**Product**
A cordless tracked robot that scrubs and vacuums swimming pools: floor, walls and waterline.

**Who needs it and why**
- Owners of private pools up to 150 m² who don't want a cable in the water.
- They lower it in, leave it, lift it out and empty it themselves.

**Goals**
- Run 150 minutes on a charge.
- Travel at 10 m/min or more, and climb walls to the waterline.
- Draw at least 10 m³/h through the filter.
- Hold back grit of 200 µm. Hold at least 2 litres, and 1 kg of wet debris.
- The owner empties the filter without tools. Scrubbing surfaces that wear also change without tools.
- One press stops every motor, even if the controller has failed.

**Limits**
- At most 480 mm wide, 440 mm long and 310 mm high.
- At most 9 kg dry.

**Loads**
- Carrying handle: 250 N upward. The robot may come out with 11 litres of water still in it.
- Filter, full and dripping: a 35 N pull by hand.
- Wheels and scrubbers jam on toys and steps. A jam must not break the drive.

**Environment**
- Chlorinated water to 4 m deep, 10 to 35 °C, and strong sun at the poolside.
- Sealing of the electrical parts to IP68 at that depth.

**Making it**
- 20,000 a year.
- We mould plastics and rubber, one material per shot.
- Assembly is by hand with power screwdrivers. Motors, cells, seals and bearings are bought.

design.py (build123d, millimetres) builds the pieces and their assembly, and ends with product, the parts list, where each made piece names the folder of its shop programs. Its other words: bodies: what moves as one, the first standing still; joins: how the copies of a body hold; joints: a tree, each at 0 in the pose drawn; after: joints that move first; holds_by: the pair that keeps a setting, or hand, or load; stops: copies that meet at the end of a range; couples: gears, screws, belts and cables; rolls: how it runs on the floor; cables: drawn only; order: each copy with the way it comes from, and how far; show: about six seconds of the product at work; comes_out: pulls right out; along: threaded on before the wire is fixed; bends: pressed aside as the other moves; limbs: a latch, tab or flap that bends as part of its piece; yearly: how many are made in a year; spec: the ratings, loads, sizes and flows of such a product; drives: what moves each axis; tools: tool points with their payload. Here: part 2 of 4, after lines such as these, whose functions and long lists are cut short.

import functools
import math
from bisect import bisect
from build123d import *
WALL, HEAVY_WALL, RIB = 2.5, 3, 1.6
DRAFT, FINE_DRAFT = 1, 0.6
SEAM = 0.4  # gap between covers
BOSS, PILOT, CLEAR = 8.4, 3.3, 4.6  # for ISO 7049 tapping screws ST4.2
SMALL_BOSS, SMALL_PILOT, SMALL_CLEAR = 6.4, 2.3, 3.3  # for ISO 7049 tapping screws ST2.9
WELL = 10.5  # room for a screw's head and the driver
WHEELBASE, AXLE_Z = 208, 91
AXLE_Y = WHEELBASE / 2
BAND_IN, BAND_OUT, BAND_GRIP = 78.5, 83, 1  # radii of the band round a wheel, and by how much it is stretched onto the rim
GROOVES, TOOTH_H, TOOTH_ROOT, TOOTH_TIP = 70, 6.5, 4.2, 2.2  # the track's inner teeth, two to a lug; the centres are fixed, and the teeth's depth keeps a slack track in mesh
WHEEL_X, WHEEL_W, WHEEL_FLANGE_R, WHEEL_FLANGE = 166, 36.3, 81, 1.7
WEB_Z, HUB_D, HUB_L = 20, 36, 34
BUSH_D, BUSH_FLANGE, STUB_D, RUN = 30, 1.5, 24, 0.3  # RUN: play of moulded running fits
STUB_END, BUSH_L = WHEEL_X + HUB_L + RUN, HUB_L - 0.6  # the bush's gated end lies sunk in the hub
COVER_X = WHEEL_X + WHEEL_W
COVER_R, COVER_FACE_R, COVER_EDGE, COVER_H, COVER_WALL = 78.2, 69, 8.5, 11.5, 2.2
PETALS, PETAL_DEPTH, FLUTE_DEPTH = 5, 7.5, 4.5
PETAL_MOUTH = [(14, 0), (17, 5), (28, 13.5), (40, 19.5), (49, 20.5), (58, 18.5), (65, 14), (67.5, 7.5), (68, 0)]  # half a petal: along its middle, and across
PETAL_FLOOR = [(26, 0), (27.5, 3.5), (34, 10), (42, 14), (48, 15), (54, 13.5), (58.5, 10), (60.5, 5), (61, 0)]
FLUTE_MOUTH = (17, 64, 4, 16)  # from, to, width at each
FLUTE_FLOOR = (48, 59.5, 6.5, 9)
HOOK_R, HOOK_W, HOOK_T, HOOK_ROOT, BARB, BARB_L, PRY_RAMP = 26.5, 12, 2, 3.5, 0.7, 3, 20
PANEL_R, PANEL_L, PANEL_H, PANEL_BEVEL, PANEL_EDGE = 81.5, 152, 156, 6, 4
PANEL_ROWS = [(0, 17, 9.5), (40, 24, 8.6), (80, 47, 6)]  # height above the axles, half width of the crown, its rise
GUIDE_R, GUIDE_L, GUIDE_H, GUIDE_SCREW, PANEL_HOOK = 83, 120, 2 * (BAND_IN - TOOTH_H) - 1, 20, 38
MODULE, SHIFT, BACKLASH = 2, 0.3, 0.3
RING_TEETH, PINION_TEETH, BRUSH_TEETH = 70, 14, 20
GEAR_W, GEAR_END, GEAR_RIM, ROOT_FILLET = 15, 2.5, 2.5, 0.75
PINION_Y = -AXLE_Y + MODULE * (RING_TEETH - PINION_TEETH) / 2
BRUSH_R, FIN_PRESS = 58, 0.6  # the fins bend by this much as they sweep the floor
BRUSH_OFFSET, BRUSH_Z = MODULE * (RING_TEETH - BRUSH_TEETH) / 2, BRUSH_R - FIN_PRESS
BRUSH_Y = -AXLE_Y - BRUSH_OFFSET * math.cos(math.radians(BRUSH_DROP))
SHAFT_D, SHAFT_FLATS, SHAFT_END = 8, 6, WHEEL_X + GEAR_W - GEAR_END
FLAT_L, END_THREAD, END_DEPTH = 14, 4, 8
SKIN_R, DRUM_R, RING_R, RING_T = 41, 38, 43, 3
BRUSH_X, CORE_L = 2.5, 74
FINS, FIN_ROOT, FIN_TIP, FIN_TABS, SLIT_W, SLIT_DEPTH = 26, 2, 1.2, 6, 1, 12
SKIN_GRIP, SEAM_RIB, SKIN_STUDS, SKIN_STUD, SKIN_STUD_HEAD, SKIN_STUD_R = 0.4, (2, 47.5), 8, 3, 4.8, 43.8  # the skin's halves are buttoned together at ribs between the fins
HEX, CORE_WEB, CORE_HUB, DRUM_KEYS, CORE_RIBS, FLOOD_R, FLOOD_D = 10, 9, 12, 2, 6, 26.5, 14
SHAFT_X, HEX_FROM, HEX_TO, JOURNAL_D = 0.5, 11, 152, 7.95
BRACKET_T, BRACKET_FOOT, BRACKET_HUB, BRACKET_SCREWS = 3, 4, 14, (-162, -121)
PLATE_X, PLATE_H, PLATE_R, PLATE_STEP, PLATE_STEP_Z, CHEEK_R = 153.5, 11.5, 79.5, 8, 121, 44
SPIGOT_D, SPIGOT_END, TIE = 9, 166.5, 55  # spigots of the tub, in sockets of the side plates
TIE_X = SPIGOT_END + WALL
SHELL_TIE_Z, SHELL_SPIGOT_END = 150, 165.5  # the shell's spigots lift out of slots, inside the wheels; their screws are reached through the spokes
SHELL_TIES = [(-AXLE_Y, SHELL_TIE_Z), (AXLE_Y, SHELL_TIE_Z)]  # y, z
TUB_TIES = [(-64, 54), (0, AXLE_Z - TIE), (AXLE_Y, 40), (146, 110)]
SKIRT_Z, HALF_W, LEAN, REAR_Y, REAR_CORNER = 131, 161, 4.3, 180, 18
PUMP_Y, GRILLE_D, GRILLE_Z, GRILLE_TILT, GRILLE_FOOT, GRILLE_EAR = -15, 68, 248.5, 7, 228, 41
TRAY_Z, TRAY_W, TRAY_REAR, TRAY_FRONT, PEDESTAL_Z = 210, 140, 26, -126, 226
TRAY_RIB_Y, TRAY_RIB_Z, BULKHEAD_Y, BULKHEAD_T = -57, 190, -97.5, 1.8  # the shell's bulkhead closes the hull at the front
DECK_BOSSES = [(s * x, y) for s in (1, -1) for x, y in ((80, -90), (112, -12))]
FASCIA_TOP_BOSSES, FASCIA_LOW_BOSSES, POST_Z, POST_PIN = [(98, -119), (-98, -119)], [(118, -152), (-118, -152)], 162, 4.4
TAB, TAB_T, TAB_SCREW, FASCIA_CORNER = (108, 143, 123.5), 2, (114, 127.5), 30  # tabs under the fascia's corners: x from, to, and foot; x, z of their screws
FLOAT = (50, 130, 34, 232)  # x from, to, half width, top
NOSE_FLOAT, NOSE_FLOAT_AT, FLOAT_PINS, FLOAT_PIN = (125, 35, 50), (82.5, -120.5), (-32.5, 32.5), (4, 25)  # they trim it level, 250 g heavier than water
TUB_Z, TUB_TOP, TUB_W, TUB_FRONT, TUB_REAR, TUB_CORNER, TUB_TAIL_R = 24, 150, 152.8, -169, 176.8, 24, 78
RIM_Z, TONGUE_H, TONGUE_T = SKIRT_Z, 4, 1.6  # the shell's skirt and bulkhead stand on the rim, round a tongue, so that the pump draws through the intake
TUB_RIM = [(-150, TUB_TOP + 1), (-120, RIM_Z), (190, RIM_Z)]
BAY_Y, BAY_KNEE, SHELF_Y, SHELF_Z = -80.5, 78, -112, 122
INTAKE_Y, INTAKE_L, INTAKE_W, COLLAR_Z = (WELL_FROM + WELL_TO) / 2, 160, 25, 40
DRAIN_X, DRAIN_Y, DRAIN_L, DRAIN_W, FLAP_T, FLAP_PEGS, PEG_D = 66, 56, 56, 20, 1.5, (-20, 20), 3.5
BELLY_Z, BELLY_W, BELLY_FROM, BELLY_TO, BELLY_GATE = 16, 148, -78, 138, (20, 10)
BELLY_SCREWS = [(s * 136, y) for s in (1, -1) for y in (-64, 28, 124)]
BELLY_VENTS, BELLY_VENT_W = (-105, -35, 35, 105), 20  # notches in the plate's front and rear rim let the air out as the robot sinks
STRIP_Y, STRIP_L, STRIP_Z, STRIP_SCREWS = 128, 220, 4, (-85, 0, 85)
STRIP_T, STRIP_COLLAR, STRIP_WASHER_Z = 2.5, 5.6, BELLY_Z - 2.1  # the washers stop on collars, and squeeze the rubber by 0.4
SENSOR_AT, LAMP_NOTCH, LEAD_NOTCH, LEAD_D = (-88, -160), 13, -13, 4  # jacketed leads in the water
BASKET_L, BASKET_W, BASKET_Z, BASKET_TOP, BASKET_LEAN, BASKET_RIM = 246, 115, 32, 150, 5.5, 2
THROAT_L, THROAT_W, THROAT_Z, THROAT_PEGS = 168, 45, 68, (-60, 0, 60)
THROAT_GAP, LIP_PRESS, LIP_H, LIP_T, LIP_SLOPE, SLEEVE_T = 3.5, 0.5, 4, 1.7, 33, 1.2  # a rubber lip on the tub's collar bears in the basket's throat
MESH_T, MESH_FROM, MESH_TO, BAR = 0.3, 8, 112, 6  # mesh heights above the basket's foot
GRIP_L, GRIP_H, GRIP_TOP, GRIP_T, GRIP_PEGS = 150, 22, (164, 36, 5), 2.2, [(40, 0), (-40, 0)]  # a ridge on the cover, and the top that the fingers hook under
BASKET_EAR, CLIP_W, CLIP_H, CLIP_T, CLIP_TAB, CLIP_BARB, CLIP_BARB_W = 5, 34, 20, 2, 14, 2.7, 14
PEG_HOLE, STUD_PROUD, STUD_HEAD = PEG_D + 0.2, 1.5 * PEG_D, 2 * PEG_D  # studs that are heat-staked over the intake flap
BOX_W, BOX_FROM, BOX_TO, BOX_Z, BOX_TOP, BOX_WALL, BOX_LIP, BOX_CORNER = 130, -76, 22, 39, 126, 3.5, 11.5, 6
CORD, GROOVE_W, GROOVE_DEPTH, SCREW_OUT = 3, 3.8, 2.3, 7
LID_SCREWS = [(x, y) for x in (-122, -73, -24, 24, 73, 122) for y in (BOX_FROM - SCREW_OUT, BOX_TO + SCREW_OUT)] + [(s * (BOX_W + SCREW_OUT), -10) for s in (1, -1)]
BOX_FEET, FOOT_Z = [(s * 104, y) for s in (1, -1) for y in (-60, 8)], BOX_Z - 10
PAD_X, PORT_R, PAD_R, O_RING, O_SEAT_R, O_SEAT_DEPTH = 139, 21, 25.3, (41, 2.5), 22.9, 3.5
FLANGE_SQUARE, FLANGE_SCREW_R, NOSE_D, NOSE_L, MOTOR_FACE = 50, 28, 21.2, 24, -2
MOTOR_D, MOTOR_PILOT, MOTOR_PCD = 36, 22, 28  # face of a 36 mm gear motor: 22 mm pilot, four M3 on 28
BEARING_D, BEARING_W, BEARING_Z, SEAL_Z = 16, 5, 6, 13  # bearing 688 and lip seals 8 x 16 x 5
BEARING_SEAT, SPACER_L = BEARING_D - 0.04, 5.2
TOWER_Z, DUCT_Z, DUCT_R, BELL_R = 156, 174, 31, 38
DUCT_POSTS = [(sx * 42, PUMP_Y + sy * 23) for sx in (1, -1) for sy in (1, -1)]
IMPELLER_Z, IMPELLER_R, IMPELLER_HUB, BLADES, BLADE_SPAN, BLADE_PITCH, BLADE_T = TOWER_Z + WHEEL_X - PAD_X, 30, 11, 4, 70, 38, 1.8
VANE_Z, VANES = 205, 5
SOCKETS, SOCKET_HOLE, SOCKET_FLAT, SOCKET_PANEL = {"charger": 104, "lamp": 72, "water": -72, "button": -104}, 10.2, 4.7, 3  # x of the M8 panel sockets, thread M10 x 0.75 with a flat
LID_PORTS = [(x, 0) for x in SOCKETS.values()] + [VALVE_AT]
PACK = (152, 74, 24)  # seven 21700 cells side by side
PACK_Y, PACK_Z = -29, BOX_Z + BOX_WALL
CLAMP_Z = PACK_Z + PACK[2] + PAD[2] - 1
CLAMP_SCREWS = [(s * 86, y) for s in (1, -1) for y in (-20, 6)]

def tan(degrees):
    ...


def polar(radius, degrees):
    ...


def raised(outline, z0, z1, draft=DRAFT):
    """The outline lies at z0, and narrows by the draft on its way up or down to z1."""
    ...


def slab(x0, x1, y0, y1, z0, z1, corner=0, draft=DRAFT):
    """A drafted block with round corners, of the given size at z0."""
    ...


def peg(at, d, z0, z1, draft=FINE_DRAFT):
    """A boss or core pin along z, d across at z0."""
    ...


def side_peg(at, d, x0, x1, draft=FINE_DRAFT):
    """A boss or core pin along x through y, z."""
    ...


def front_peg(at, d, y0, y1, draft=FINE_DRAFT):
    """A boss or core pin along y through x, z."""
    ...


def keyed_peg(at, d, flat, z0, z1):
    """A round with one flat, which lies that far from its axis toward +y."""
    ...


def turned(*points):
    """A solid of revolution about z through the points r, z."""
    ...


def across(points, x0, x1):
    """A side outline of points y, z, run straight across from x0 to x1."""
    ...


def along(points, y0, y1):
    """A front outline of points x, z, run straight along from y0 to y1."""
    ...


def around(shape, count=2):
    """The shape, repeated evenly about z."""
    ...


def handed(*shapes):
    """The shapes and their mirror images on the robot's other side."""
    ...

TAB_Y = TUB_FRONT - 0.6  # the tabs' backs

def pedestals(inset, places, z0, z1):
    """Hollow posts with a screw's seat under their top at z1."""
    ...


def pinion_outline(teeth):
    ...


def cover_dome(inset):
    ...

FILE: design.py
def shield(half, out, z):
    """A petal's outline through the points of its one half, grown by out."""
    points = [Vector(x, y, z) for x, y in half + [(x, -y) for x, y in half[-2:0:-1]]]
    grown = [p + (before - after).cross(Vector(0, 0, 1)).normalized() * out for before, p, after in zip(points[-1:] + points, points, points[1:] + points[:1])]
    return Wire([Edge.make_spline(grown, periodic=True, parameters=list(range(len(grown) + 1)))])


def flute(sizes, out, z):
    x0, x1, w0, w1 = sizes
    outline = Wire.make_polygon([(x0 - out, -w0 / 2 - out, z), (x1 + out, -w1 / 2 - out, z), (x1 + out, w1 / 2 + out, z), (x0 - out, w0 / 2 + out, z)])
    return outline.fillet_2d(1.5 + out, outline.vertices())


def cover_body(inset):
    out, top = 0.6 * inset, COVER_H + 0.2 - 0.8 * inset
    petal = Solid.make_loft([shield(PETAL_FLOOR, out, COVER_H - PETAL_DEPTH - inset), shield(PETAL_MOUTH, out, top)], ruled=True)
    groove = Solid.make_loft([flute(FLUTE_FLOOR, out, COVER_H - FLUTE_DEPTH - 1 - inset), flute(FLUTE_MOUTH, out, top)], ruled=True)
    with BuildPart() as part:
        add(cover_dome(inset))
        add(around(petal, PETALS), mode=Mode.SUBTRACT)
        add(around(groove.rotate(Axis.Z, 180 / PETALS), PETALS), mode=Mode.SUBTRACT)
    return part.part


def hook(radius, catch, top, ramp=0):
    """A snap hook on +x whose barb faces outward and catches at that height; with a ramp on its back it can be prised out."""
    draft, tip, drop = (top - catch) * tan(FINE_DRAFT), radius + 0.2 + BARB, (BARB - 0.05) * tan(ramp)
    with BuildPart() as part:
        add(slab(radius - HOOK_T - draft, radius + draft, -HOOK_W / 2 - draft, HOOK_W / 2 + draft, top, catch - BARB_L, 0, FINE_DRAFT))
        add(slab(radius - 1, radius + BARB + 0.3, -HOOK_W / 2 + 0.2, HOOK_W / 2 - 0.2, top, -HOOK_ROOT, 0, FINE_DRAFT))
        with BuildSketch(Plane.XZ):
            Polygon((radius - 1, catch + 1.25 * tan(ramp)), (radius - 1, catch - BARB_L), (radius - 0.3, catch - BARB_L), (tip, catch - drop - 0.5), (tip, catch - drop), align=None)
        extrude(amount=HOOK_W / 2 - 0.5, both=True)
    return part.part.solid()


COVER_CATCH = WEB_Z - WHEEL_W - 0.05


def make_wheel_cover():
    hooks = around(hook(HOOK_R - 0.15, COVER_CATCH, COVER_H, PRY_RAMP))
    skirt_r = BAND_IN - TOOTH_H - 3.2
    with BuildPart() as room:
        add(cover_body(COVER_WALL))
        add(peg((0, 0), 2 * COVER_R + 10, 0, -20, 0))
        add(hooks, mode=Mode.SUBTRACT)
        add(turned((skirt_r - 1.6, -3), (skirt_r - 0.2, -3), (skirt_r, 0), (skirt_r + 0.2, COVER_H), (skirt_r - 1.9, COVER_H)), mode=Mode.SUBTRACT)  # centres it in the rim
    with BuildPart() as cover:
        add(cover_body(0))
        add(peg((0, 0), 2 * COVER_R - 6, 0, -19.9, 0))
        add(room.part, mode=Mode.SUBTRACT)
    return cover.part.solid()


def waisted(radius, length, height):
    with BuildSketch() as outline:
        Rectangle(length, height)
        with Locations((AXLE_Y, 0), (-AXLE_Y, 0)):
            Circle(radius, mode=Mode.SUBTRACT)
    return outline.sketch


def panel_body(inset):
    """The side panel's crown with the bevels that follow the wheels, cut to its waisted outline."""
    def section(y, half, rise):
        wide, top = PANEL_L / 2 + 3, rise - inset
        return Wire.make_polygon([(-wide, y, -15), (wide, y, -15), (wide, y, top - (wide - half) * tan(PANEL_BEVEL)), (half, y, top), (-half, y, top), (-wide, y, top - (wide - half) * tan(PANEL_BEVEL))])
    crown = Solid.make_loft([section(*row) for row in [(-y, *rest) for y, *rest in PANEL_ROWS[:0:-1]] + PANEL_ROWS])
    with BuildPart() as part:
        add(crown)
        add(raised(waisted(PANEL_R + inset, PANEL_L - 2 * inset, PANEL_H - 2 * inset), 0, 13), mode=Mode.INTERSECT)
        add(around(peg((AXLE_Y, 0), 2 * (PANEL_R - PANEL_EDGE + 14 + inset * math.sqrt(2)), 14, 1, 45)), mode=Mode.SUBTRACT)
    return part.part


PANEL_CATCH = TIE_X - COVER_X - 0.05


def make_side_panel():
    hooks = [h.rotate(Axis.Z, 90) for h in around(hook(PANEL_HOOK, PANEL_CATCH, 7.4, PRY_RAMP))]
    with BuildPart() as panel:
        add(panel_body(0))
        add(panel_body(COVER_WALL), mode=Mode.SUBTRACT)
        add(hooks)
        add(around(slab(-30, 30, GUIDE_H / 2 - WALL - RUN - RIB, GUIDE_H / 2 - WALL - RUN + 0.1, 5.2, -3)))  # tongues that locate it in the track guide
    return panel.part.solid()


GUIDE_DEPTH = COVER_X - TIE_X


def guide_body(inset):
    return raised(waisted(GUIDE_R + inset, GUIDE_L - 2 * inset, GUIDE_H - 2 * inset), GUIDE_DEPTH, inset, FINE_DRAFT)


def make_track_guide():
    """Its top and bottom walls back the two runs of the track"""
    with BuildPart() as guide:
        add(guide_body(0))
        add(guide_body(WALL), mode=Mode.SUBTRACT)
        add(around(peg((0, GUIDE_SCREW), CLEAR, 0, WALL, 0)) + around(peg((0, TIE), WELL, 0, WALL, 0)), mode=Mode.SUBTRACT)
        add(around(slab(-HOOK_W / 2 - 0.5, HOOK_W / 2 + 0.5, PANEL_HOOK - HOOK_T - 1.5, PANEL_HOOK + 0.15, 0, WALL, 0, 0)), mode=Mode.SUBTRACT)
    return guide.part.solid()


def flatted_round(gap):
    with BuildSketch() as outline:
        Circle(SHAFT_D / 2 + gap)
        Rectangle(SHAFT_FLATS + 2 * gap, 2 * SHAFT_D, mode=Mode.INTERSECT)
    return outline.sketch


def shaft_socket():
    """The bore, lead-in and screw hole of whatever sits on an 8 mm shaft end with two flats."""
    return [raised(flatted_round(0.14), 0, GEAR_W - GEAR_END, FINE_DRAFT), peg((0, 0), SHAFT_D + 1.4, 0, 0.7, 45), peg((0, 0), END_THREAD + 0.4, 0, GEAR_W + 1, 0)]


def gear(teeth):
    """Cored from one face; a rib under every second tooth ties the hub to the rim."""
    rim = MODULE * (teeth / 2 - 1.25 + SHIFT) - GEAR_RIM
    with BuildPart() as part:
        add(raised(pinion_outline(teeth), 0, GEAR_W, FINE_DRAFT))
        add(peg((0, 0), 2 * rim, 0, GEAR_W - GEAR_END).cut(peg((0, 0), SHAFT_D + 5.2, GEAR_W - GEAR_END, 0)), mode=Mode.SUBTRACT)
        add(around(slab(SHAFT_D / 2, rim + 1, -RIB / 2, RIB / 2, GEAR_W - GEAR_END, 0, 0, FINE_DRAFT), teeth // 2))
        add(shaft_socket(), mode=Mode.SUBTRACT)
    return part.part.solid()


def make_drive_pinion():
    return gear(PINION_TEETH)


def make_brush_gear():
    return gear(BRUSH_TEETH)


def on_plate(y, z):
    return y, z - AXLE_Z


def plate_dish(inset):
    """The side plate's dish, which steps out over the shell's skirt."""
    with BuildSketch() as outline:
        SlotCenterToCenter(WHEELBASE, 2 * (PLATE_R - inset))
    step = PLATE_STEP_Z - AXLE_Z - inset
    with BuildPart() as dish:
        add(raised(outline.sketch, PLATE_H, inset))
        add(slab(-250, 250, step - 0.3, 150, -1, PLATE_STEP + inset, 0, 3), mode=Mode.SUBTRACT)
    return dish.part


def stub_d(x):
    """Diameter of a stub axle where it passes x."""
    return STUB_D - 2 * (x - WHEEL_X + BUSH_FLANGE) * tan(FINE_DRAFT)


def tie_slot(at):
    """Open at the top, for a spigot of the shell."""
    y, z = on_plate(*at)
    with BuildSketch() as outline:
        with Locations((y, z + 20)):
            SlotCenterToCenter(40, SPIGOT_D + 1.1, rotation=90)
    return raised(outline.sketch, 0, SHELL_SPIGOT_END - PLATE_X, FINE_DRAFT)


STOPPER_Z, NOSE_BOSS = -3.5, NOSE_D + 6


def slot_stopper(inset):
    """A boss on the plate's back that fills the tub's slot round the motor's nose, and is hollow above the nose"""
    low, high = 9 if inset else 0, RIM_Z - AXLE_Z - 0.2 - inset
    left, right = ([(PINION_Y + s * (NOSE_BOSS / 2 + z * tan(3) - inset), z) for z in (low, high)] for s in (-1, 1))
    with BuildSketch() as outline:
        Polygon(*right, *left[::-1], align=None)
        with Locations((PINION_Y, 0)):
            Circle(NOSE_BOSS / 2 - 0.1 * inset, mode=Mode.SUBTRACT if inset else Mode.ADD)
    return raised(outline.sketch, PLATE_H, STOPPER_Z + inset, FINE_DRAFT)


def make_left_plate():
    brush, nose_at = on_plate(BRUSH_Y, BRUSH_Z), on_plate(PINION_Y, AXLE_Z)
    ties, guide_screws = [on_plate(*at) for at in SHELL_TIES + TUB_TIES], [(0, GUIDE_SCREW), (0, -GUIDE_SCREW)]
    axles, shoulder, end = [(-AXLE_Y, 0), (AXLE_Y, 0)], WHEEL_X - BUSH_FLANGE - RUN - PLATE_X, STUB_END - PLATE_X
    with BuildPart() as plate:
        add([plate_dish(0), slot_stopper(0)])
        add(peg(brush, 2 * CHEEK_R, 0, HEAVY_WALL, 0))
        add([plate_dish(WALL), slot_stopper(WALL)], mode=Mode.SUBTRACT)
        add([slab(-AXLE_Y - PLATE_R + 2, AXLE_Y + PLATE_R - 2, -RIB / 2, RIB / 2, WALL, 10, 0, FINE_DRAFT)] + [slab(y - RIB / 2, y + RIB / 2, 1.5 - PLATE_R, PLATE_STEP_Z - AXLE_Z - 1, WALL, 10, 0, FINE_DRAFT) for y in (-AXLE_Y, 0, AXLE_Y)])
        add([peg(at, SPIGOT_D + 5.2, PLATE_STEP + 1 if at[1] > PLATE_STEP_Z - AXLE_Z else 1, TIE_X - PLATE_X) for at in ties] + [peg(at, BOSS + 0.3, 1, TIE_X - PLATE_X) for at in guide_screws])
        add([peg(on_plate(*at), SPIGOT_D + (0.55 if at == TUB_TIES[0] else 1.1), 0, SPIGOT_END - PLATE_X) for at in TUB_TIES], mode=Mode.SUBTRACT)  # the one nearest the pinion locates
        add([tie_slot(at) for at in SHELL_TIES], mode=Mode.SUBTRACT)
        add([peg(at, CLEAR + 0.4, 0, TIE_X - PLATE_X, 0) for at in ties] + [peg(at, PILOT, TIE_X - PLATE_X, WALL) for at in guide_screws], mode=Mode.SUBTRACT)
        add([peg(nose_at, NOSE_BOSS, 1, 10), peg(brush, FLANGED_OD + 5.4, 1, FLANGED_L - FLANGED_T)])
        add([peg(nose_at, NOSE_D + 0.3, STOPPER_Z, PLATE_H, 0), peg(nose_at, NOSE_D + 2, STOPPER_Z, STOPPER_Z + 1, 45), peg(brush, FLANGED_OD - 0.08, 0, FLANGED_L, 0), peg(brush, FLANGED_OD + 1, 0, 0.6, 45)], mode=Mode.SUBTRACT)
        for at in axles:  # hollow stub axles
            add([peg(at, STUB_D + 5, 1, shoulder), peg(at, stub_d(PLATE_X + shoulder), shoulder, end)])
            add([peg(at, STUB_D - 1, 0, shoulder - WALL), peg(at, STUB_D - 5.2, 0, end - WALL)], mode=Mode.SUBTRACT)
            add(peg(at, BOSS, end - 1, end - 12))
            add(peg(at, PILOT, end, end - 12), mode=Mode.SUBTRACT)
    return plate.part.solid()


def make_right_plate():
    with BuildPart() as plate:
        add(mirror(make_left_plate(), Plane.YZ, mode=Mode.PRIVATE))
    return plate.part.solid()


# ---------------------------------------------------------------- brushes: z along the shaft

SKIN_L = 2 * (CORE_L - RING_T)


def drum_outline(gap):
    with BuildSketch() as outline:
        Circle(DRUM_R + gap)
        with PolarLocations(DRUM_R, DRUM_KEYS):
            Rectangle(2 * (1.5 + gap), 2.4 + 2 * gap)  # keys in the skin
    return outline.sketch


def make_brush_skin():
    """Half a sleeve, round +x. The other half is the same, turned end for end; unbuttoned, they come off the drum without a tool."""
    (rib, rib_r), tab, fins = SEAM_RIB, SKIN_L / FIN_TABS, range(-(FINS // 4), FINS // 4 + 1)
    slits = [Location((0, 0, tab * (n + 0.25 + k % 2 / 2)), (0, 0, 360 / FINS * k)) * Pos(BRUSH_R, 0) for k in fins for n in range(FIN_TABS)]
    studs, holes = ([(s * SKIN_STUD_R, SKIN_L * (k + 0.5) / SKIN_STUDS) for s in (1, -1) for k in range(first, SKIN_STUDS, 2)] for first in (0, 1))
    with BuildPart() as skin:
        with BuildSketch():
            Circle(SKIN_R)
            Rectangle(2 * rib, 2 * rib_r)
            with PolarLocations(0, FINS):
                Polygon((SKIN_R - 1, -FIN_ROOT / 2), (BRUSH_R, -FIN_TIP / 2), (BRUSH_R, FIN_TIP / 2), (SKIN_R - 1, FIN_ROOT / 2), align=None)
            add(drum_outline(-SKIN_GRIP), mode=Mode.SUBTRACT)
            split(bisect_by=Plane.YZ)
        extrude(amount=SKIN_L, dir=(0, 0, 1))
        with Locations(*slits):
            Box(2 * SLIT_DEPTH, FIN_ROOT + 1, SLIT_W, mode=Mode.SUBTRACT)
        add([side_peg(at, SKIN_STUD, 0, -rib, 0) for at in studs] + [side_peg(at, SKIN_STUD_HEAD, -rib, -rib - 1.6, 35) for at in studs])
        add([side_peg(at, SKIN_STUD + 0.2, 0, rib, 0) for at in holes], mode=Mode.SUBTRACT)
    return skin.part.solid()


def make_brush_core():
    web_top = CORE_WEB + WALL
    with BuildSketch() as socket:
        RegularPolygon(HEX / 2 - 0.04, 6, major_radius=False)
    with BuildPart() as core:
        add(raised(drum_outline(0.4), RING_T, CORE_L, FINE_DRAFT))
        add(peg((0, 0), 2 * RING_R, 0, RING_T, 0))
        add([peg((0, 0), 2 * (DRUM_R - 2), 0, CORE_WEB), peg((0, 0), 2 * (DRUM_R - 2), CORE_L, web_top)], mode=Mode.SUBTRACT)
        add(peg((0, 0), HEX + 6, web_top, CORE_WEB + CORE_HUB))
        add(around(slab(HEX / 2 + 2, DRUM_R - 1.8, -RIB / 2, RIB / 2, web_top, web_top + 7, 0, FINE_DRAFT), CORE_RIBS))
        add(around(peg(polar(FLOOD_R, 180 / CORE_RIBS), FLOOD_D, CORE_WEB, web_top, 0), CORE_RIBS), mode=Mode.SUBTRACT)  # the drum floods and drains through these
        add([raised(socket.sketch, CORE_WEB, CORE_WEB + CORE_HUB, 0), peg((0, 0), HEX + 2.4, CORE_WEB, CORE_WEB + 1.2, 45)], mode=Mode.SUBTRACT)
    return core.part.solid()


BRUSH_SHAFT_L = SHAFT_END - SHAFT_X
TAP_DRILL, TAP_DRILL_DEPTH, HEX_CORNER, HEX_BEVEL = 3.3, 12, 6, 1.2


def make_brush_shaft():
    """From 10 mm hexagon bar"""
    r, inner, outer, end, corner = JOURNAL_D / 2, HEX_FROM - SHAFT_X, HEX_TO - SHAFT_X, BRUSH_SHAFT_L, HEX_CORNER
    with BuildPart() as shaft:
        with BuildSketch():
            RegularPolygon(HEX / 2, 6, major_radius=False)
        extrude(amount=end)
        add(turned((0, 0), (r - 0.5, 0), (r, 0.5), (r, inner), (corner - HEX_BEVEL, inner), (corner, inner + HEX_BEVEL), (corner, outer - HEX_BEVEL), (corner - HEX_BEVEL, outer), (r, outer), (r, end - 0.5), (r - 0.5, end), (0, end)), mode=Mode.INTERSECT)
        with Locations((0, 0, end)), PolarLocations((SHAFT_FLATS + SHAFT_D) / 2, 2):
            Box(SHAFT_D, 2 * SHAFT_D, 2 * FLAT_L, mode=Mode.SUBTRACT)
        add([peg((0, 0), END_THREAD, end, end - END_DEPTH, 0), peg((0, 0), TAP_DRILL, end, end - TAP_DRILL_DEPTH, 0)], mode=Mode.SUBTRACT)
    return shaft.part.solid()


BRACKET_Z = SHELF_Z - BRUSH_Z


def make_brush_bracket():
    """Hangs from the shelf between the brush halves and carries the inner ends of both shafts; y is up."""
    reach, (front, rear) = HEX_FROM - 0.5, [y - BRUSH_Y for y in BRACKET_SCREWS]
    with BuildPart() as bracket:
        with BuildSketch():
            Circle(BRACKET_HUB / 2 + 4)
            Polygon((-BRACKET_HUB / 2 - 4, 0), (BRACKET_HUB / 2 + 4, 0), (rear - 6, BRACKET_Z), (front + 6, BRACKET_Z), align=None)
        extrude(amount=BRACKET_T / 2, both=True)
        add([peg((0, 0), BRACKET_HUB, 0, z) for z in (reach, -reach)])
        add(slab(front - 6, rear + 6, BRACKET_Z - BRACKET_FOOT, BRACKET_Z, -6, 6, 0, 0))
        add([peg((0, 0), SHAFT_D + 0.35, way * reach, 0) for way in (1, -1)], mode=Mode.SUBTRACT)
        add([peg((0, 0), SHAFT_D + 1.4, way * reach, way * (reach - 0.6), 45) for way in (1, -1)], mode=Mode.SUBTRACT)
        with BuildSketch(Plane.XZ.offset(-BRACKET_Z)):
            with Locations(Location((front, 0)), Location((rear, 0), 180)):  # slots, open toward the mould's two halves
                Circle(CLEAR / 2)
                Polygon((-CLEAR / 2, 0), (CLEAR / 2, 0), (CLEAR / 2 + 0.15, 7), (-CLEAR / 2 - 0.15, 7), align=None)
        extrude(amount=BRACKET_FOOT, mode=Mode.SUBTRACT)
    return bracket.part.solid()

# ---------------------------------------------------------------- chassis and filter


def tub_body(inset):
    slope = math.hypot(1, (BAY_Y - SHELF_Y) / (SHELF_Z - BAY_KNEE))
    knee, shelf = (BAY_Y + inset, BAY_KNEE + inset * 0.3), (SHELF_Y + inset * (slope - 0.6), SHELF_Z + inset)
    with BuildPart() as part:
        add(slab(inset - TUB_W, TUB_W - inset, TUB_FRONT + inset, TUB_REAR - inset, TUB_TOP, TUB_Z + inset, TUB_CORNER - inset))
        with BuildSketch(Plane.YZ):  # bay for the brushes
            Polygon((-200, 0), (knee[0] + BAY_KNEE * tan(DRAFT), 0), knee, shelf, (-200, shelf[1]), align=None)
        extrude(amount=HALF_W, both=True, mode=Mode.SUBTRACT)
        with BuildSketch(Plane.YZ):  # the tail stays inside the rear wheels
            Polygon((AXLE_Y, 0), (200, 0), (200, AXLE_Z), (AXLE_Y, AXLE_Z), align=None)
            with Locations((AXLE_Y, AXLE_Z)):
                Circle(TUB_TAIL_R - inset, mode=Mode.SUBTRACT)
        extrude(amount=HALF_W, both=True, mode=Mode.SUBTRACT)
    return part.part


def throat(out, z0, z1, draft=DRAFT):
    """The duct that leads from the belly into the basket."""
    x, y = THROAT_L / 2 + out, THROAT_W / 2 + out
    return slab(-x, x, INTAKE_Y - y, INTAKE_Y + y, z0, z1, 8 + out, draft)


def intake(out, z0, z1, draft=0):
    x, y = INTAKE_L / 2 + out, INTAKE_W / 2 + out
    return slab(-x, x, INTAKE_Y - y, INTAKE_Y + y, z0, z1, 4 + out, draft)


def nose_slot(x0, x1):
    """Lets the motor's nose down into the tub's side wall."""
    r, flare = NOSE_BOSS / 2 + 0.2, (TUB_TOP + 1 - AXLE_Z) * tan(3)
    with BuildPart() as slot:
        add(side_peg((PINION_Y, AXLE_Z), 2 * r, x0, x1, 0))
        add(across([(PINION_Y - r, AXLE_Z), (PINION_Y + r, AXLE_Z), (PINION_Y + r + flare, TUB_TOP + 1), (PINION_Y - r - flare, TUB_TOP + 1)], x0, x1))
    return slot.part


FLOOR, SHELF_TOP = TUB_Z + HEAVY_WALL, SHELF_Z + HEAVY_WALL
SENSOR_EAR, SENSOR_PINS = (SENSOR_AT[0], SENSOR_AT[1] + 17), [(SENSOR_AT[0] + x, SENSOR_AT[1]) for x in (-6, 6)]
TUB_BOSSES = [(at, TUB_Z, BOSS, PILOT) for at in BELLY_SCREWS] + [((0, y), SHELF_Z, BOSS, PILOT) for y in BRACKET_SCREWS] + [(SENSOR_EAR, SHELF_Z, SMALL_BOSS, SMALL_PILOT)]
TUB_BOSS = 11
SENSOR_EAR_Z = SHELF_Z + TUB_BOSS


def tub_side(z):
    return TUB_W - (TUB_TOP - z) * tan(DRAFT)


TONGUE_X, TONGUE_Y = HALF_W - WALL - RUN, BULKHEAD_Y + BULKHEAD_T / 2 + RUN
LEAD_Z = RIM_Z - LEAD_D / 2 - RUN


def rim_tongue():
    """Along the sides and across the front, inside the shell's skirt and bulkhead; suction draws them against it."""
    with BuildPart() as part:
        add(slab(-TONGUE_X, TONGUE_X, TONGUE_Y, 150, RIM_Z, RIM_Z + TONGUE_H, 1, LEAN))
        add(slab(TONGUE_T - TONGUE_X, TONGUE_X - TONGUE_T, TONGUE_Y + TONGUE_T, 160, RIM_Z, RIM_Z + TONGUE_H, 0, -DRAFT), mode=Mode.SUBTRACT)
        add(slab(-HALF_W, HALF_W, BULKHEAD_Y, TONGUE_Y + TONGUE_T, RIM_Z, 100, 0, -FINE_DRAFT) & tub_body(HEAVY_WALL / 2))  # the wall that the bulkhead stands on
    return part.part


def make_tub():
    rim = slab(1 - HALF_W, HALF_W - 1, -220, REAR_Y - 0.5, RIM_Z, RIM_Z - WALL, REAR_CORNER - 1).split(Plane.XZ.offset(3 - BULKHEAD_Y), Keep.BOTTOM)
    with BuildPart() as tub:
        add([tub_body(0), rim])
        add(tub_body(HEAVY_WALL), mode=Mode.SUBTRACT)
        add(across([*TUB_RIM, (TUB_RIM[-1][0], TUB_TOP + 1)], -HALF_W, HALF_W), mode=Mode.SUBTRACT)
        add(rim_tongue())
        add(slab(LEAD_NOTCH - LEAD_D / 2 - 0.15, LEAD_NOTCH + LEAD_D / 2 + 0.15, BULKHEAD_Y - 4, BULKHEAD_Y + 6, RIM_Z + TONGUE_H, LEAD_Z - LEAD_D / 2, 0, 2), mode=Mode.SUBTRACT)  # grips the sensor's lead under the seat
        add(handed(slab(TAB_SCREW[0] - SMALL_BOSS / 2, TAB_SCREW[0] + SMALL_BOSS / 2, TUB_FRONT + 2, TUB_FRONT + 11.5, SHELF_TOP - 1, TAB_SCREW[1] + SMALL_BOSS / 2), front_peg(TAB_SCREW, SMALL_BOSS, TUB_FRONT + 1, TAB_Y)))
        add(handed(front_peg(TAB_SCREW, SMALL_PILOT, TAB_Y, TAB_Y + 9)), mode=Mode.SUBTRACT)
        add(handed(peg((60, BULKHEAD_Y - 4.5), 5, 100, SHELF_TOP, 0)), mode=Mode.SUBTRACT)  # they drain the shelf
        add(pedestals(0, FASCIA_LOW_BOSSES, SHELF_Z, POST_Z) + pedestals(0, BOX_FEET, TUB_Z, FOOT_Z))
        add(pedestals(WALL, FASCIA_LOW_BOSSES, SHELF_Z, POST_Z) + pedestals(WALL, BOX_FEET, TUB_Z, FOOT_Z), mode=Mode.SUBTRACT)
        add([peg(at, POST_PIN, POST_Z, POST_Z + 8, 3) for at in FASCIA_LOW_BOSSES])
        add(handed(*[peg((NOSE_FLOAT_AT[0] + x, NOSE_FLOAT_AT[1]), FLOAT_PIN[0], SHELF_TOP, SHELF_TOP + FLOAT_PIN[1]) for x in FLOAT_PINS]))
        add([peg(at, CLEAR, TUB_Z, FOOT_Z, 0) for at in BOX_FEET], mode=Mode.SUBTRACT)
        add(throat(-RUN - 0.3, FLOOR, COLLAR_Z))
        add(throat(-RUN - 0.2 - WALL, TUB_Z, COLLAR_Z), mode=Mode.SUBTRACT)
        add(handed(slab(THROAT_L / 2 + 14, THROAT_L / 2 + 16, INTAKE_Y - 40, INTAKE_Y + 36, FLOOR, BASKET_Z)))  # the basket stands on these
        add(handed(*[slab(x - 8, x + 8, DRAIN_Y - DRAIN_W / 2, DRAIN_Y + DRAIN_W / 2, TUB_Z, FLOOR, 2, 0) for x in (DRAIN_X - 20, DRAIN_X, DRAIN_X + 20)]), mode=Mode.SUBTRACT)
        add([peg(at, d + 0.2, z + 1, z + TUB_BOSS) for at, z, d, _ in TUB_BOSSES])
        add([peg(at, pilot, z, z + TUB_BOSS) for at, z, _, pilot in TUB_BOSSES] + [peg(at, 4.4, SHELF_Z, SHELF_TOP, 0) for at in SENSOR_PINS], mode=Mode.SUBTRACT)
        add(handed(nose_slot(TUB_W - 8, HALF_W)), mode=Mode.SUBTRACT)
        add(slab(-LAMP_NOTCH, LAMP_NOTCH, TUB_FRONT - 2, TUB_FRONT + 6, TUB_TOP, SKIRT_Z + 3, 0, 3), mode=Mode.SUBTRACT)
        add(handed(*[side_peg(at, SPIGOT_D + 0.25, tub_side(at[1]) - 1, SPIGOT_END) for at in TUB_TIES]))
        add(handed(*[side_peg(at, PILOT, SPIGOT_END, tub_side(at[1]) - 1) for at in TUB_TIES]), mode=Mode.SUBTRACT)
    return tub.part.solid()


def make_throat_seal():
    """Sleeve on the tub's collar. Its lip slopes down and out, and leads the basket on."""
    top, tip, out = COLLAR_Z + SLEEVE_T, COLLAR_Z - LIP_H, THROAT_GAP + LIP_PRESS
    with BuildPart() as seal:
        add(throat(out, tip, top, LIP_SLOPE))
        add(throat(out - LIP_T, tip, COLLAR_Z - 1.5, LIP_SLOPE), mode=Mode.SUBTRACT)
        add(throat(SLEEVE_T - RUN - 0.5, COLLAR_Z, BASKET_Z + 1))
        add([throat(-RUN - 0.3, FLOOR, COLLAR_Z), throat(-RUN - 0.4 - WALL, COLLAR_Z - 1, top, 0)], mode=Mode.SUBTRACT)
    return seal.part.solid()


FLAP_EDGE = DRAIN_Y - DRAIN_W / 2 - 8  # line along which the drain flaps are held
FLAP_PEG_PLACES = [(s * DRAIN_X + x, FLAP_EDGE) for s in (1, -1) for x in FLAP_PEGS]


def belly_body(inset):
    return slab(inset - BELLY_W, BELLY_W - inset, BELLY_FROM + inset, BELLY_TO - inset, TUB_Z, BELLY_Z + inset, 14 - inset, 12)


def belly_vents():
    return [slab(x - BELLY_VENT_W / 2, x + BELLY_VENT_W / 2, y - 2 * WALL, y + 2 * WALL, TUB_Z, BELLY_Z + WALL, 0, 5) for x in BELLY_VENTS for y in (BELLY_FROM, BELLY_TO)]


def make_belly_plate():
    inside, seat = BELLY_Z + WALL, TUB_Z - FLAP_T + 0.2
    with BuildPart() as belly:
        add(belly_body(0))
        add([belly_body(WALL), *belly_vents()], mode=Mode.SUBTRACT)
        add(pedestals(0, BELLY_SCREWS, BELLY_Z, TUB_Z))
        add(pedestals(WALL, BELLY_SCREWS, BELLY_Z, TUB_Z) + [peg(at, CLEAR, BELLY_Z, TUB_Z, 0) for at in BELLY_SCREWS], mode=Mode.SUBTRACT)
        add(throat(0, inside, TUB_Z))
        add([throat(-2, TUB_Z, inside), intake(0, BELLY_Z, TUB_Z)], mode=Mode.SUBTRACT)
        add(handed(slab(DRAIN_X - DRAIN_L / 2 - 6, DRAIN_X + DRAIN_L / 2 + 6, FLAP_EDGE + 4, DRAIN_Y + DRAIN_W / 2 + 7, BELLY_Z, inside, 4, 0)), mode=Mode.SUBTRACT)
        add(handed(slab(DRAIN_X - DRAIN_L / 2, DRAIN_X + DRAIN_L / 2, FLAP_EDGE - 1, FLAP_EDGE + 1, inside, seat)))  # presses the flap to the tub
        add([peg(at, PEG_D, inside, TUB_Z - 0.1) for at in FLAP_PEG_PLACES])
        add([slab(x - RIB / 2, x + RIB / 2, BELLY_FROM + 3, FLAP_EDGE - 10, inside, TUB_Z - 0.5) for x in (-70, 0, 70)])
        add([peg((x, STRIP_Y + 2), SMALL_BOSS, inside - 1, TUB_Z - 0.2) for x in STRIP_SCREWS] + [peg((x, STRIP_Y + 2), STRIP_COLLAR, BELLY_Z, STRIP_WASHER_Z) for x in STRIP_SCREWS])
        add(peg(BELLY_GATE, 9, BELLY_Z, STRIP_WASHER_Z, 30))  # a land for the gate
        add([peg((x, STRIP_Y + 2), SMALL_PILOT + 0.1, TUB_Z, STRIP_WASHER_Z) for x in STRIP_SCREWS], mode=Mode.SUBTRACT)
    return belly.part.solid()


def make_drain_flap():
    with BuildPart() as flap:
        with BuildSketch():
            with Locations((0, DRAIN_W / 2 + 3.5)):
                RectangleRounded(DRAIN_L + 8, DRAIN_W + 17, 3)
            with Locations(*[(x, 0) for x in FLAP_PEGS]):
                Circle(PEG_D / 2, mode=Mode.SUBTRACT)
        extrude(amount=FLAP_T)
    return flap.part.solid()


def make_deflector_strip():
    """Sweeps dirt toward the intake. Its origin is on its top, amid the screws."""
    drop = BELLY_Z - STRIP_Z
    with BuildPart() as strip:
        with BuildSketch(Plane.YZ):
            Polygon((5, 0), (-8, 0), (-7.6, -drop), (-6.2, -drop), (-5, -STRIP_T), (5, -STRIP_T), align=None)
        extrude(amount=STRIP_L / 2, both=True)
        add([peg((x, 0), STRIP_COLLAR + 0.2, -STRIP_T, 0, 0) for x in STRIP_SCREWS], mode=Mode.SUBTRACT)
    return strip.part.solid()


BASKET_H, BASKET_WALL, BASKET_CORNER = BASKET_TOP - BASKET_Z, 2.2, 6
BASKET_SIDES = [(0, BASKET_L, BASKET_W, 4), (90, BASKET_W, BASKET_L, 2), (180, BASKET_L, BASKET_W, 4), (270, BASKET_W, BASKET_L, 2)]  # turn, length, width, panes in a row
BASKET_PLACE = Pos(0, INTAKE_Y, BASKET_Z)
LEVEL_OUT = Vector(0, *polar(1, BASKET_LEAN - 90))  # level and outward, seen from a wall: the way the mould's slides draw


def basket_body(inset):
    """Its origin is in the middle of its foot."""
    with BuildPart() as part:
        add(slab(inset - BASKET_L / 2, BASKET_L / 2 - inset, inset - BASKET_W / 2, BASKET_W / 2 - inset, BASKET_H, inset, 0, BASKET_LEAN))
        fillet([e for e in part.edges() if abs(e.center().Z - BASKET_H / 2) < 5], BASKET_CORNER - inset)
    return part.part


def basket_side(turn, width):
    """The inner face of one wall: x along it, y up it from the foot, z into the basket."""
    return Rot(0, 0, turn) * Pos(0, width / 2 - BASKET_WALL - BASKET_H * tan(BASKET_LEAN), 0) * Rot(90 - BASKET_LEAN, 0, 0)


def mesh_outline(length, inset=0):
    def half(v):
        return length / 2 - BASKET_CORNER - 0.5 - (BASKET_H - v) * tan(BASKET_LEAN) - inset
    low, high = MESH_FROM + inset, MESH_TO - inset
    return [(-half(low), low), (half(low), low), (half(high), high), (-half(high), high)]


def basket_panes(length, columns):
    with BuildSketch() as panes:
        Polygon(*mesh_outline(length, 3), align=None)
        with Locations((0, (MESH_FROM + MESH_TO) / 2)):
            with GridLocations((length - 30) / columns, 1, columns - 1, 1):
                Rectangle(BAR, BASKET_H, mode=Mode.SUBTRACT)
            with GridLocations(1, (MESH_TO - MESH_FROM) / 3, 1, 2):
                Rectangle(length, BAR, mode=Mode.SUBTRACT)
    return panes.faces()


FLAP_Z, FLAP_PEG_Y = THROAT_Z - BASKET_Z, -INTAKE_W / 2 - 6
EAR_X = BASKET_L / 2 + BASKET_EAR


def basket_blank():
    """The basket as moulded, before its studs are staked."""
    home = BASKET_PLACE.inverse()
    with BuildPart() as basket:
        add(basket_body(0))
        add(slab(-BASKET_L / 2 - BASKET_RIM, BASKET_L / 2 + BASKET_RIM, -BASKET_W / 2 - BASKET_RIM, BASKET_W / 2 + BASKET_RIM, BASKET_H - 2.5, BASKET_H, BASKET_CORNER + BASKET_RIM, 0))
        add(slab(-EAR_X, EAR_X, -CLIP_W / 2, CLIP_W / 2, BASKET_H - 2.5, BASKET_H, 2, 0))  # ears for the cover's clips
        add(basket_body(BASKET_WALL), mode=Mode.SUBTRACT)
        add(home * throat(THROAT_GAP + BASKET_WALL, BASKET_Z + 1, THROAT_Z))
        add([home * throat(THROAT_GAP, BASKET_Z, THROAT_Z - BASKET_WALL), home * intake(0, THROAT_Z - 5, THROAT_Z)], mode=Mode.SUBTRACT)
        add([peg((x, FLAP_PEG_Y), PEG_D, FLAP_Z, FLAP_Z + FLAP_T + STUD_PROUD) for x in THROAT_PEGS])
        add([basket_side(turn, width) * Solid.extrude(Pos(0, 0, 0.1) * pane, LEVEL_OUT * 4) for turn, length, width, columns in BASKET_SIDES for pane in basket_panes(length, columns)], mode=Mode.SUBTRACT)
    return basket.part.solid()


def make_basket():
    flap_top, studs = FLAP_Z + FLAP_T, [(x, FLAP_PEG_Y) for x in THROAT_PEGS]
    tail = peg((0, 0), PEG_D, FLAP_Z, flap_top + STUD_PROUD).volume - peg((0, 0), PEG_D, FLAP_Z, flap_top).volume
    with BuildPart() as basket:
        add(basket_blank())
        add([peg(at, STUD_HEAD, flap_top, flap_top + STUD_PROUD + 1, 0) for at in studs], mode=Mode.SUBTRACT)
        add([peg(at, STUD_HEAD, flap_top, flap_top + tail / (math.pi * STUD_HEAD ** 2 / 4), 0) for at in studs])
    return basket.part.solid()


def mesh_panel(length):
    """Polyester mesh of 180 micrometres, drawn as a plain sheet"""
    with BuildPart() as panel:
        with BuildSketch():
            Polygon(*mesh_outline(length), align=None)
        extrude(amount=MESH_T)
    return panel.part.solid()


def make_long_mesh():
    return mesh_panel(BASKET_L)


def make_short_mesh():
    return mesh_panel(BASKET_W)


def make_intake_flap():
    """Suction lifts it; it keeps the dirt in when the pump stops. Its origin is amid its pegs."""
    with BuildPart() as flap:
        with BuildSketch():
            with Locations((0, INTAKE_W / 2 + 3)):
                RectangleRounded(INTAKE_L + 8, INTAKE_W + 16, 4)
            with Locations(*[(x, 0) for x in THROAT_PEGS]):
                Circle(PEG_HOLE / 2, mode=Mode.SUBTRACT)
        extrude(amount=FLAP_T)
    return flap.part.solid()


CLIP_IN, CLIP_OUT, CLIP_CATCH, CLIP_KNEE, CLIP_FLARE = BASKET_L / 2 - 2.5, EAR_X + RUN, -2.6, -7, 4.5  # inner faces of the clip's two legs, and its outer leg's shape


def clip_window(z):
    """Through the clip's crown, down to z at its barb."""
    return slab(EAR_X - CLIP_BARB - 0.4, CLIP_OUT + 0.35, -CLIP_BARB_W / 2 - 0.4, CLIP_BARB_W / 2 + 0.4, CLIP_H, z, 0, FINE_DRAFT)


def cover_clip():
    """A hairpin that rises from the cover and comes down outside the basket's ear, with a tab to pull. The load draws it shut."""
    a, b, t = CLIP_IN, CLIP_OUT, CLIP_T
    with BuildPart() as clip:
        add(along([(a, 0), (a + t, 0), (a + t + 0.2, CLIP_H - t), (b - 0.2, CLIP_H - t), (b + 0.1, CLIP_KNEE), (b + CLIP_FLARE, -CLIP_TAB), (b + CLIP_FLARE + t, -CLIP_TAB), (b + CLIP_FLARE + t, 0.6 - CLIP_TAB),
                   (b + t + 0.2, CLIP_KNEE + 0.4), (b + t - 0.1, CLIP_H), (a + 0.2, CLIP_H)], -CLIP_W / 2, CLIP_W / 2))
        crown = clip.edges().filter_by(Axis.Y).group_by(Axis.Z)
        fillet(crown[-1], 3)
        fillet([e for e in clip.edges().filter_by(Axis.Y) if abs(e.center().Z - CLIP_H + t) < 0.01], 1)
        add(clip_window(CLIP_CATCH), mode=Mode.SUBTRACT)
        add(along([(b + 0.5, CLIP_CATCH), (EAR_X - CLIP_BARB, CLIP_CATCH), (EAR_X - CLIP_BARB, CLIP_CATCH - 0.5), (b + 0.5, CLIP_KNEE - 0.3)], -CLIP_BARB_W / 2, CLIP_BARB_W / 2))
    return clip.part.solid()


def make_basket_cover():
    """Its origin is on the basket's rim."""
    x, y, t = BASKET_L / 2 + BASKET_RIM, BASKET_W / 2 + BASKET_RIM, 2
    lip_x, lip_y = BASKET_L / 2 - BASKET_WALL - 0.6, BASKET_W / 2 - BASKET_WALL - 0.6
    with BuildPart() as cover:
        add(slab(-x, x, -y, y, 0, t, BASKET_CORNER + BASKET_RIM, 0))
        add(around(slab(CLIP_IN + CLIP_T, x, -CLIP_W / 2 - 2, CLIP_W / 2 + 2, 0, t, 0, 0)), mode=Mode.SUBTRACT)
        add(slab(-lip_x, lip_x, -lip_y, lip_y, 0, -3, 4))
        add(slab(RIB - lip_x, lip_x - RIB, RIB - lip_y, lip_y - RIB, -3, 0, 2.5), mode=Mode.SUBTRACT)
        add(around(slab(1 - lip_x, lip_x - 1, 7.5, 7.5 + RIB, 0, -10)))  # they carry the full basket from the clips to the grip
        add(slab(-GRIP_L / 2, GRIP_L / 2, -9, 9, 0, GRIP_H, 8, 3))
        add(slab(t - GRIP_L / 2, GRIP_L / 2 - t, t - 9, 9 - t, 0, GRIP_H - t, 8 - t, 3), mode=Mode.SUBTRACT)
        add([peg(at, PEG_D, GRIP_H, GRIP_H + GRIP_T, 5) for at in GRIP_PEGS])
        add(peg((0, 0), 7, GRIP_H, GRIP_H - 0.8), mode=Mode.SUBTRACT)  # clears the grip's gate
        add(around(cover_clip()))
    return cover.part.solid()


def grip_body(inset):
    length, width, height = GRIP_TOP
    with BuildPart() as part:
        add(slab(inset - length / 2, length / 2 - inset, inset - width / 2, width / 2 - inset, height, inset, 12 - inset))
        fillet(part.faces().sort_by(Axis.Z)[0].edges(), 3.5 - inset)
    return part.part


def make_basket_grip():
    """Welded on the cover's ridge, over two pegs; it stands out all round, for the fingers."""
    with BuildPart() as grip:
        add(grip_body(0))
        add(grip_body(GRIP_T), mode=Mode.SUBTRACT)
        add([peg(at, PEG_HOLE, 0, GRIP_T, 0) for at in GRIP_PEGS], mode=Mode.SUBTRACT)
    return grip.part.solid()


def make_float():
    """Closed-cell foam on a pedestal of the shell, which is its origin."""
    (x, _), (x0, x1, half, top) = DECK_BOSSES[1], FLOAT
    with BuildPart() as block:
        add(slab(x0 - x, x1 - x, -half, half, 0, top - TRAY_Z, 10, 2))
        add(peg((0, 0), WELL + 2 * WALL + 0.2, 0, top - TRAY_Z, DRAFT), mode=Mode.SUBTRACT)
    return block.part.solid()


def make_nose_float():
    """Closed-cell foam on two pins of the tub's shelf."""
    length, width, height = NOSE_FLOAT
    with BuildPart() as block:
        add(slab(-length / 2, length / 2, -width / 2, width / 2, 0, height, 5))
        add([peg((x, 0), FLOAT_PIN[0] - 0.4, 0, FLOAT_PIN[1] + 1) for x in FLOAT_PINS], mode=Mode.SUBTRACT)
    return block.part.solid()


# ---------------------------------------------------------------- sealed drive unit


def box_ring(out, z0, z1, draft=0):
    return slab(-BOX_W - out, BOX_W + out, BOX_FROM - out, BOX_TO + out, z0, z1, BOX_CORNER + out, draft)


def box_body(inset):
    return box_ring(-inset, BOX_TOP, BOX_Z + inset, DRAFT)


FLANGE_SCREWS = [polar(FLANGE_SCREW_R, 45 + 90 * k) for k in range(4)]
MOTOR_SCREWS = [polar(MOTOR_PCD / 2, 45 + 90 * k) for k in range(4)]


def motor_pad(depth):
    """The ring and four bosses on which a motor flange seats, at z = 0."""
    flare = 2 * depth * tan(FINE_DRAFT)
    return [peg((0, 0), 2 * PAD_R + flare, -depth, 0)] + [peg(at, SMALL_BOSS + flare, -depth, 0) for at in FLANGE_SCREWS]


def motor_port():
    """The seat of the O-ring, its lead-in and the screws' holes."""
    return [peg((0, 0), 2 * O_SEAT_R, 0, -O_SEAT_DEPTH, 0), peg((0, 0), 2 * O_SEAT_R + 1, 0, -0.6, 45)] + [peg(at, SMALL_PILOT, 0, -8) for at in FLANGE_SCREWS]


def side(s, x, y=0, z=AXLE_Z, turn=0):
    """Place on the left (s = 1) or right (s = -1) side: z outward, y up."""
    return Location(Plane((s * x, y, z), x_dir=(0, s, 0), z_dir=(s, 0, 0))) * Rot(0, 0, turn)


def make_motor_box():
    pads, floor = [side(s, PAD_X, PINION_Y) for s in (1, -1)], BOX_Z + BOX_WALL
    with BuildPart() as box:
        add([box_body(0), box_ring(BOX_LIP, BOX_TOP - 4, BOX_TOP, DRAFT)])
        add([at * solid for at in pads for solid in motor_pad(12)])
        add([peg(at, BOSS, BOX_TOP - 3, BOX_TOP - 12) for at in LID_SCREWS] + [peg(at, BOSS + 0.2, BOX_Z + 1, FOOT_Z) for at in BOX_FEET])
        add(box_body(BOX_WALL), mode=Mode.SUBTRACT)
        add([peg(at, SMALL_BOSS + 0.5, floor - 1, CLAMP_Z) for at in CLAMP_SCREWS])
        add(handed(slab(PACK[0] / 2 + 0.5, PACK[0] / 2 + 2.5, PACK_Y - 30, PACK_Y + 2, floor, floor + 8)))  # ribs round the battery
        add(slab(-60, 60, PACK_Y + PACK[1] / 2 + 0.5, PACK_Y + PACK[1] / 2 + 2.5, floor, floor + 8))
        add(slab(-60, 60, PACK_Y - PACK[1] / 2 - 2.5, PACK_Y - PACK[1] / 2 - 0.5, floor, floor + 8))
        add([at * solid for at in pads for solid in motor_port() + [peg((0, 0), 2 * PORT_R, 0, -20)]], mode=Mode.SUBTRACT)
        add(box_ring(0.5 + GROOVE_W / 2, BOX_TOP, BOX_TOP - GROOVE_DEPTH).cut(box_ring(0.5 - GROOVE_W / 2, BOX_TOP, BOX_TOP - GROOVE_DEPTH)), mode=Mode.SUBTRACT)
        add([peg(at, PILOT, BOX_TOP, BOX_TOP - 12) for at in LID_SCREWS] + [peg(at, PILOT, FOOT_Z, BOX_Z + 1.5) for at in BOX_FEET] + [peg(at, SMALL_PILOT, CLAMP_Z, floor + 1) for at in CLAMP_SCREWS], mode=Mode.SUBTRACT)
    return box.part.solid()


def make_box_gasket():
    """A 3 mm round cord, moulded endless."""
    with BuildSketch() as line:
        RectangleRounded(2 * BOX_W + 1, BOX_TO - BOX_FROM + 1, BOX_CORNER + 0.5)
    path = line.sketch.wire()
    with BuildPart() as gasket:
        with BuildSketch(Plane(path @ 0, z_dir=path % 0)):
            Circle(CORD / 2)
        sweep(path=path)
    return gasket.part.solid()


LID_TOP = BOX_TOP + BOX_WALL


def make_box_lid():
    tower = Pos(0, PUMP_Y, TOWER_Z)
    with BuildPart() as lid:
        add(box_ring(BOX_LIP, BOX_TOP, LID_TOP, DRAFT))
        add([tower * solid for solid in motor_pad(TOWER_Z - LID_TOP)])
        add([peg(at, BOSS + 1.2, LID_TOP, DUCT_Z) for at in DUCT_POSTS])
        ribs = [slab(x - 1, x + 1, BOX_FROM + 2, BOX_TO - 2, LID_TOP, LID_TOP + 8) for x in (56, 88, 120)] + [slab(PAD_R - 1, 121, PUMP_Y - 1, PUMP_Y + 1, LID_TOP, LID_TOP + 8)]
        add(handed(*ribs) + [slab(-57, 57, BOX_FROM + 15, BOX_FROM + 17, LID_TOP, LID_TOP + 8)])
        add(box_ring(-BOX_WALL - RUN, BOX_TOP, BOX_TOP - 3, DRAFT).cut(box_ring(-BOX_WALL - RUN - 1.8, BOX_TOP - 3, BOX_TOP, DRAFT)))  # lip that locates it in the box
        add([tower * solid for solid in motor_port()] + [peg((0, PUMP_Y), 2 * PORT_R + 0.55, BOX_TOP, TOWER_Z)], mode=Mode.SUBTRACT)
        add([peg((x, PUMP_Y + y), 3.2, BOX_TOP, TOWER_Z - 10.5) for x, y in FLANGE_SCREWS], mode=Mode.SUBTRACT)
        add([peg(at, PILOT, DUCT_Z, DUCT_Z - 12) for at in DUCT_POSTS] + [peg(at, 5, BOX_TOP, DUCT_Z - 14.5) for at in DUCT_POSTS], mode=Mode.SUBTRACT)
        add([peg(at, CLEAR, BOX_TOP, LID_TOP, 0) for at in LID_SCREWS] + [keyed_peg(at, SOCKET_HOLE, SOCKET_FLAT, BOX_TOP, LID_TOP) for at in LID_PORTS], mode=Mode.SUBTRACT)
        add([peg(at, 17, BOX_TOP, LID_TOP - SOCKET_PANEL, 10) for at in LID_PORTS], mode=Mode.SUBTRACT)
    return lid.part.solid()


def flange_blank():
    """The motor flange as moulded, with stock in the bearing's seat."""
    r, spigot, seals = BEARING_D / 2, PORT_R - 0.1, SEAL_Z + 2 * BEARING_W
    with BuildPart() as flange:
        add(slab(-FLANGE_SQUARE / 2, FLANGE_SQUARE / 2, -FLANGE_SQUARE / 2, FLANGE_SQUARE / 2, 0, HEAVY_WALL, 5.2, 0))
        add(turned((spigot, 0), (spigot, -4.5), (spigot - 0.6, -5.5), (spigot - 2.1, -5.5), (spigot - 2.3, 0)))
        add(turned((0, 0), (0, NOSE_L), (NOSE_D / 2 - 0.7, NOSE_L), (NOSE_D / 2 - 0.1, NOSE_L - 0.7), (NOSE_D / 2 + 0.15, 0)))
        add([peg((0, 0), MOTOR_PILOT + 3, 0, MOTOR_FACE, 0)] + [peg(at, 6, 0, MOTOR_FACE, 0) for at in MOTOR_SCREWS])
        add(turned((0, MOTOR_FACE), (MOTOR_PILOT / 2 + 0.05, MOTOR_FACE), (MOTOR_PILOT / 2 + 0.05, MOTOR_FACE + 2.6), (r + 0.4, MOTOR_FACE + 2.6), (r - 0.25, BEARING_Z - 0.5), (r - 0.32, BEARING_Z + BEARING_W), (r - 1, BEARING_Z + BEARING_W),
                   (r - 1, SEAL_Z), (r - 0.1, SEAL_Z), (r, seals), (r + 0.4, NOSE_L), (0, NOSE_L)), mode=Mode.SUBTRACT)
        add([peg(at, SMALL_CLEAR, MOTOR_FACE, HEAVY_WALL, 0) for at in MOTOR_SCREWS + FLANGE_SCREWS], mode=Mode.SUBTRACT)
    return flange.part.solid()


def make_motor_flange():
    """Carries a motor, its outer bearing and two lip seals, and plugs a port of the box."""
    with BuildPart() as flange:
        add(flange_blank())
        add(peg((0, 0), BEARING_SEAT, 0, BEARING_Z + BEARING_W, 0), mode=Mode.SUBTRACT)  # bored
    return flange.part.solid()


def make_bearing_spacer():
    """Between the motor's pilot and the bearing's outer ring."""
    with BuildPart() as spacer:
        add(peg((0, 0), BEARING_D - 0.3, 0, SPACER_L))
        add(peg((0, 0), BEARING_D - 3.2, 0, SPACER_L), mode=Mode.SUBTRACT)
    return spacer.part.solid()


def helicoid(r0, r1, z0, z1, flare=0):
    """The room between the blade's screw surface shifted to z0 and to z1; flare widens its foot."""
    def section(share):
        turn = BLADE_SPAN * share
        corners = [(r0, 2 * flare * share, z0), (r1, 2 * flare * share, z0), (r1, 0, z1), (r0, 0, z1)]
        return Pos(0, 0, GEAR_W / 2 + BLADE_PITCH * turn / 360) * Wire.make_polygon(corners).rotate(Axis.Z, turn)
    return Solid.make_loft([section(k / 4 - 0.5) for k in range(5)])


def under_blade(r1):
    """What the mould's core takes up."""
    return helicoid(IMPELLER_HUB - 2.5, r1, -GEAR_W, -0.2, 0.8)


def make_impeller():
    """Right-hand blades: turning clockwise, seen from above, they throw the water upward."""
    recess = under_blade(IMPELLER_HUB + 2).cut(peg((0, 0), 2 * IMPELLER_HUB - 1, GEAR_W, -GEAR_W, 1.2))  # under a blade the hub draws the other way
    with BuildPart() as impeller:
        add(peg((0, 0), 2 * IMPELLER_HUB, 0, GEAR_W, 1.2))
        add(around(recess, BLADES), mode=Mode.SUBTRACT)
        add(around(helicoid(IMPELLER_HUB - 1.5, IMPELLER_R, -BLADE_T / 2, BLADE_T / 2), BLADES))
        add(peg((0, 0), 2 * IMPELLER_HUB - 5.4, 0, GEAR_W - GEAR_END - 3, DRAFT).cut(peg((0, 0), SHAFT_D + 4.4, GEAR_W - GEAR_END - 3, 0, DRAFT)), mode=Mode.SUBTRACT)
        add(shaft_socket(), mode=Mode.SUBTRACT)
    return impeller.part.solid()


DUCT_H, DUCT_WAIST = GRILLE_FOOT - SEAM - DUCT_Z, VANE_Z - DUCT_Z


def make_flow_guide():
    """Bell mouth, duct and straightening vanes. Its origin is in the mouth."""
    low, high = DUCT_R + (DUCT_WAIST - 7) * tan(FINE_DRAFT), DUCT_R + (DUCT_H - DUCT_WAIST) * tan(FINE_DRAFT)
    with BuildPart() as guide:
        with BuildSketch(Plane.XZ):
            with BuildLine():
                RadiusArc((BELL_R, 0), (low, 7), 7)
                Polyline((low, 7), (DUCT_R, DUCT_WAIST), (high, DUCT_H), (high + 1.1, DUCT_H), (high + 2, DUCT_H - 2), (low + WALL + 0.1, 7))
                RadiusArc((low + WALL + 0.1, 7), (BELL_R, WALL), -4.5)
                Polyline((BELL_R, WALL), (BELL_R + 2, WALL), (BELL_R + 2, 0), (BELL_R, 0))
            make_face()
        revolve(axis=Axis.Z)
        for x, y in DUCT_POSTS:
            with BuildSketch():
                with Locations(Location((0.905 * x, 0.905 * (y - PUMP_Y)), math.degrees(math.atan2(y - PUMP_Y, x)))):
                    SlotCenterToCenter(10, 11)
                Circle(BELL_R + 1, mode=Mode.SUBTRACT)
                with Locations((x, y - PUMP_Y)):
                    Circle(CLEAR / 2, mode=Mode.SUBTRACT)
            extrude(amount=WALL)
        add(around(slab(IMPELLER_HUB - 1, DUCT_R + 1, -1, 1, DUCT_WAIST, DUCT_H - 2, 0, FINE_DRAFT), VANES))
        add(turned((IMPELLER_HUB, DUCT_WAIST), (IMPELLER_HUB - 0.4, DUCT_H - 1), (0, DUCT_H - 1), (0, DUCT_H - 3), (IMPELLER_HUB - 2.4, DUCT_H - 3), (IMPELLER_HUB - 2, DUCT_WAIST)))
    return guide.part.solid()
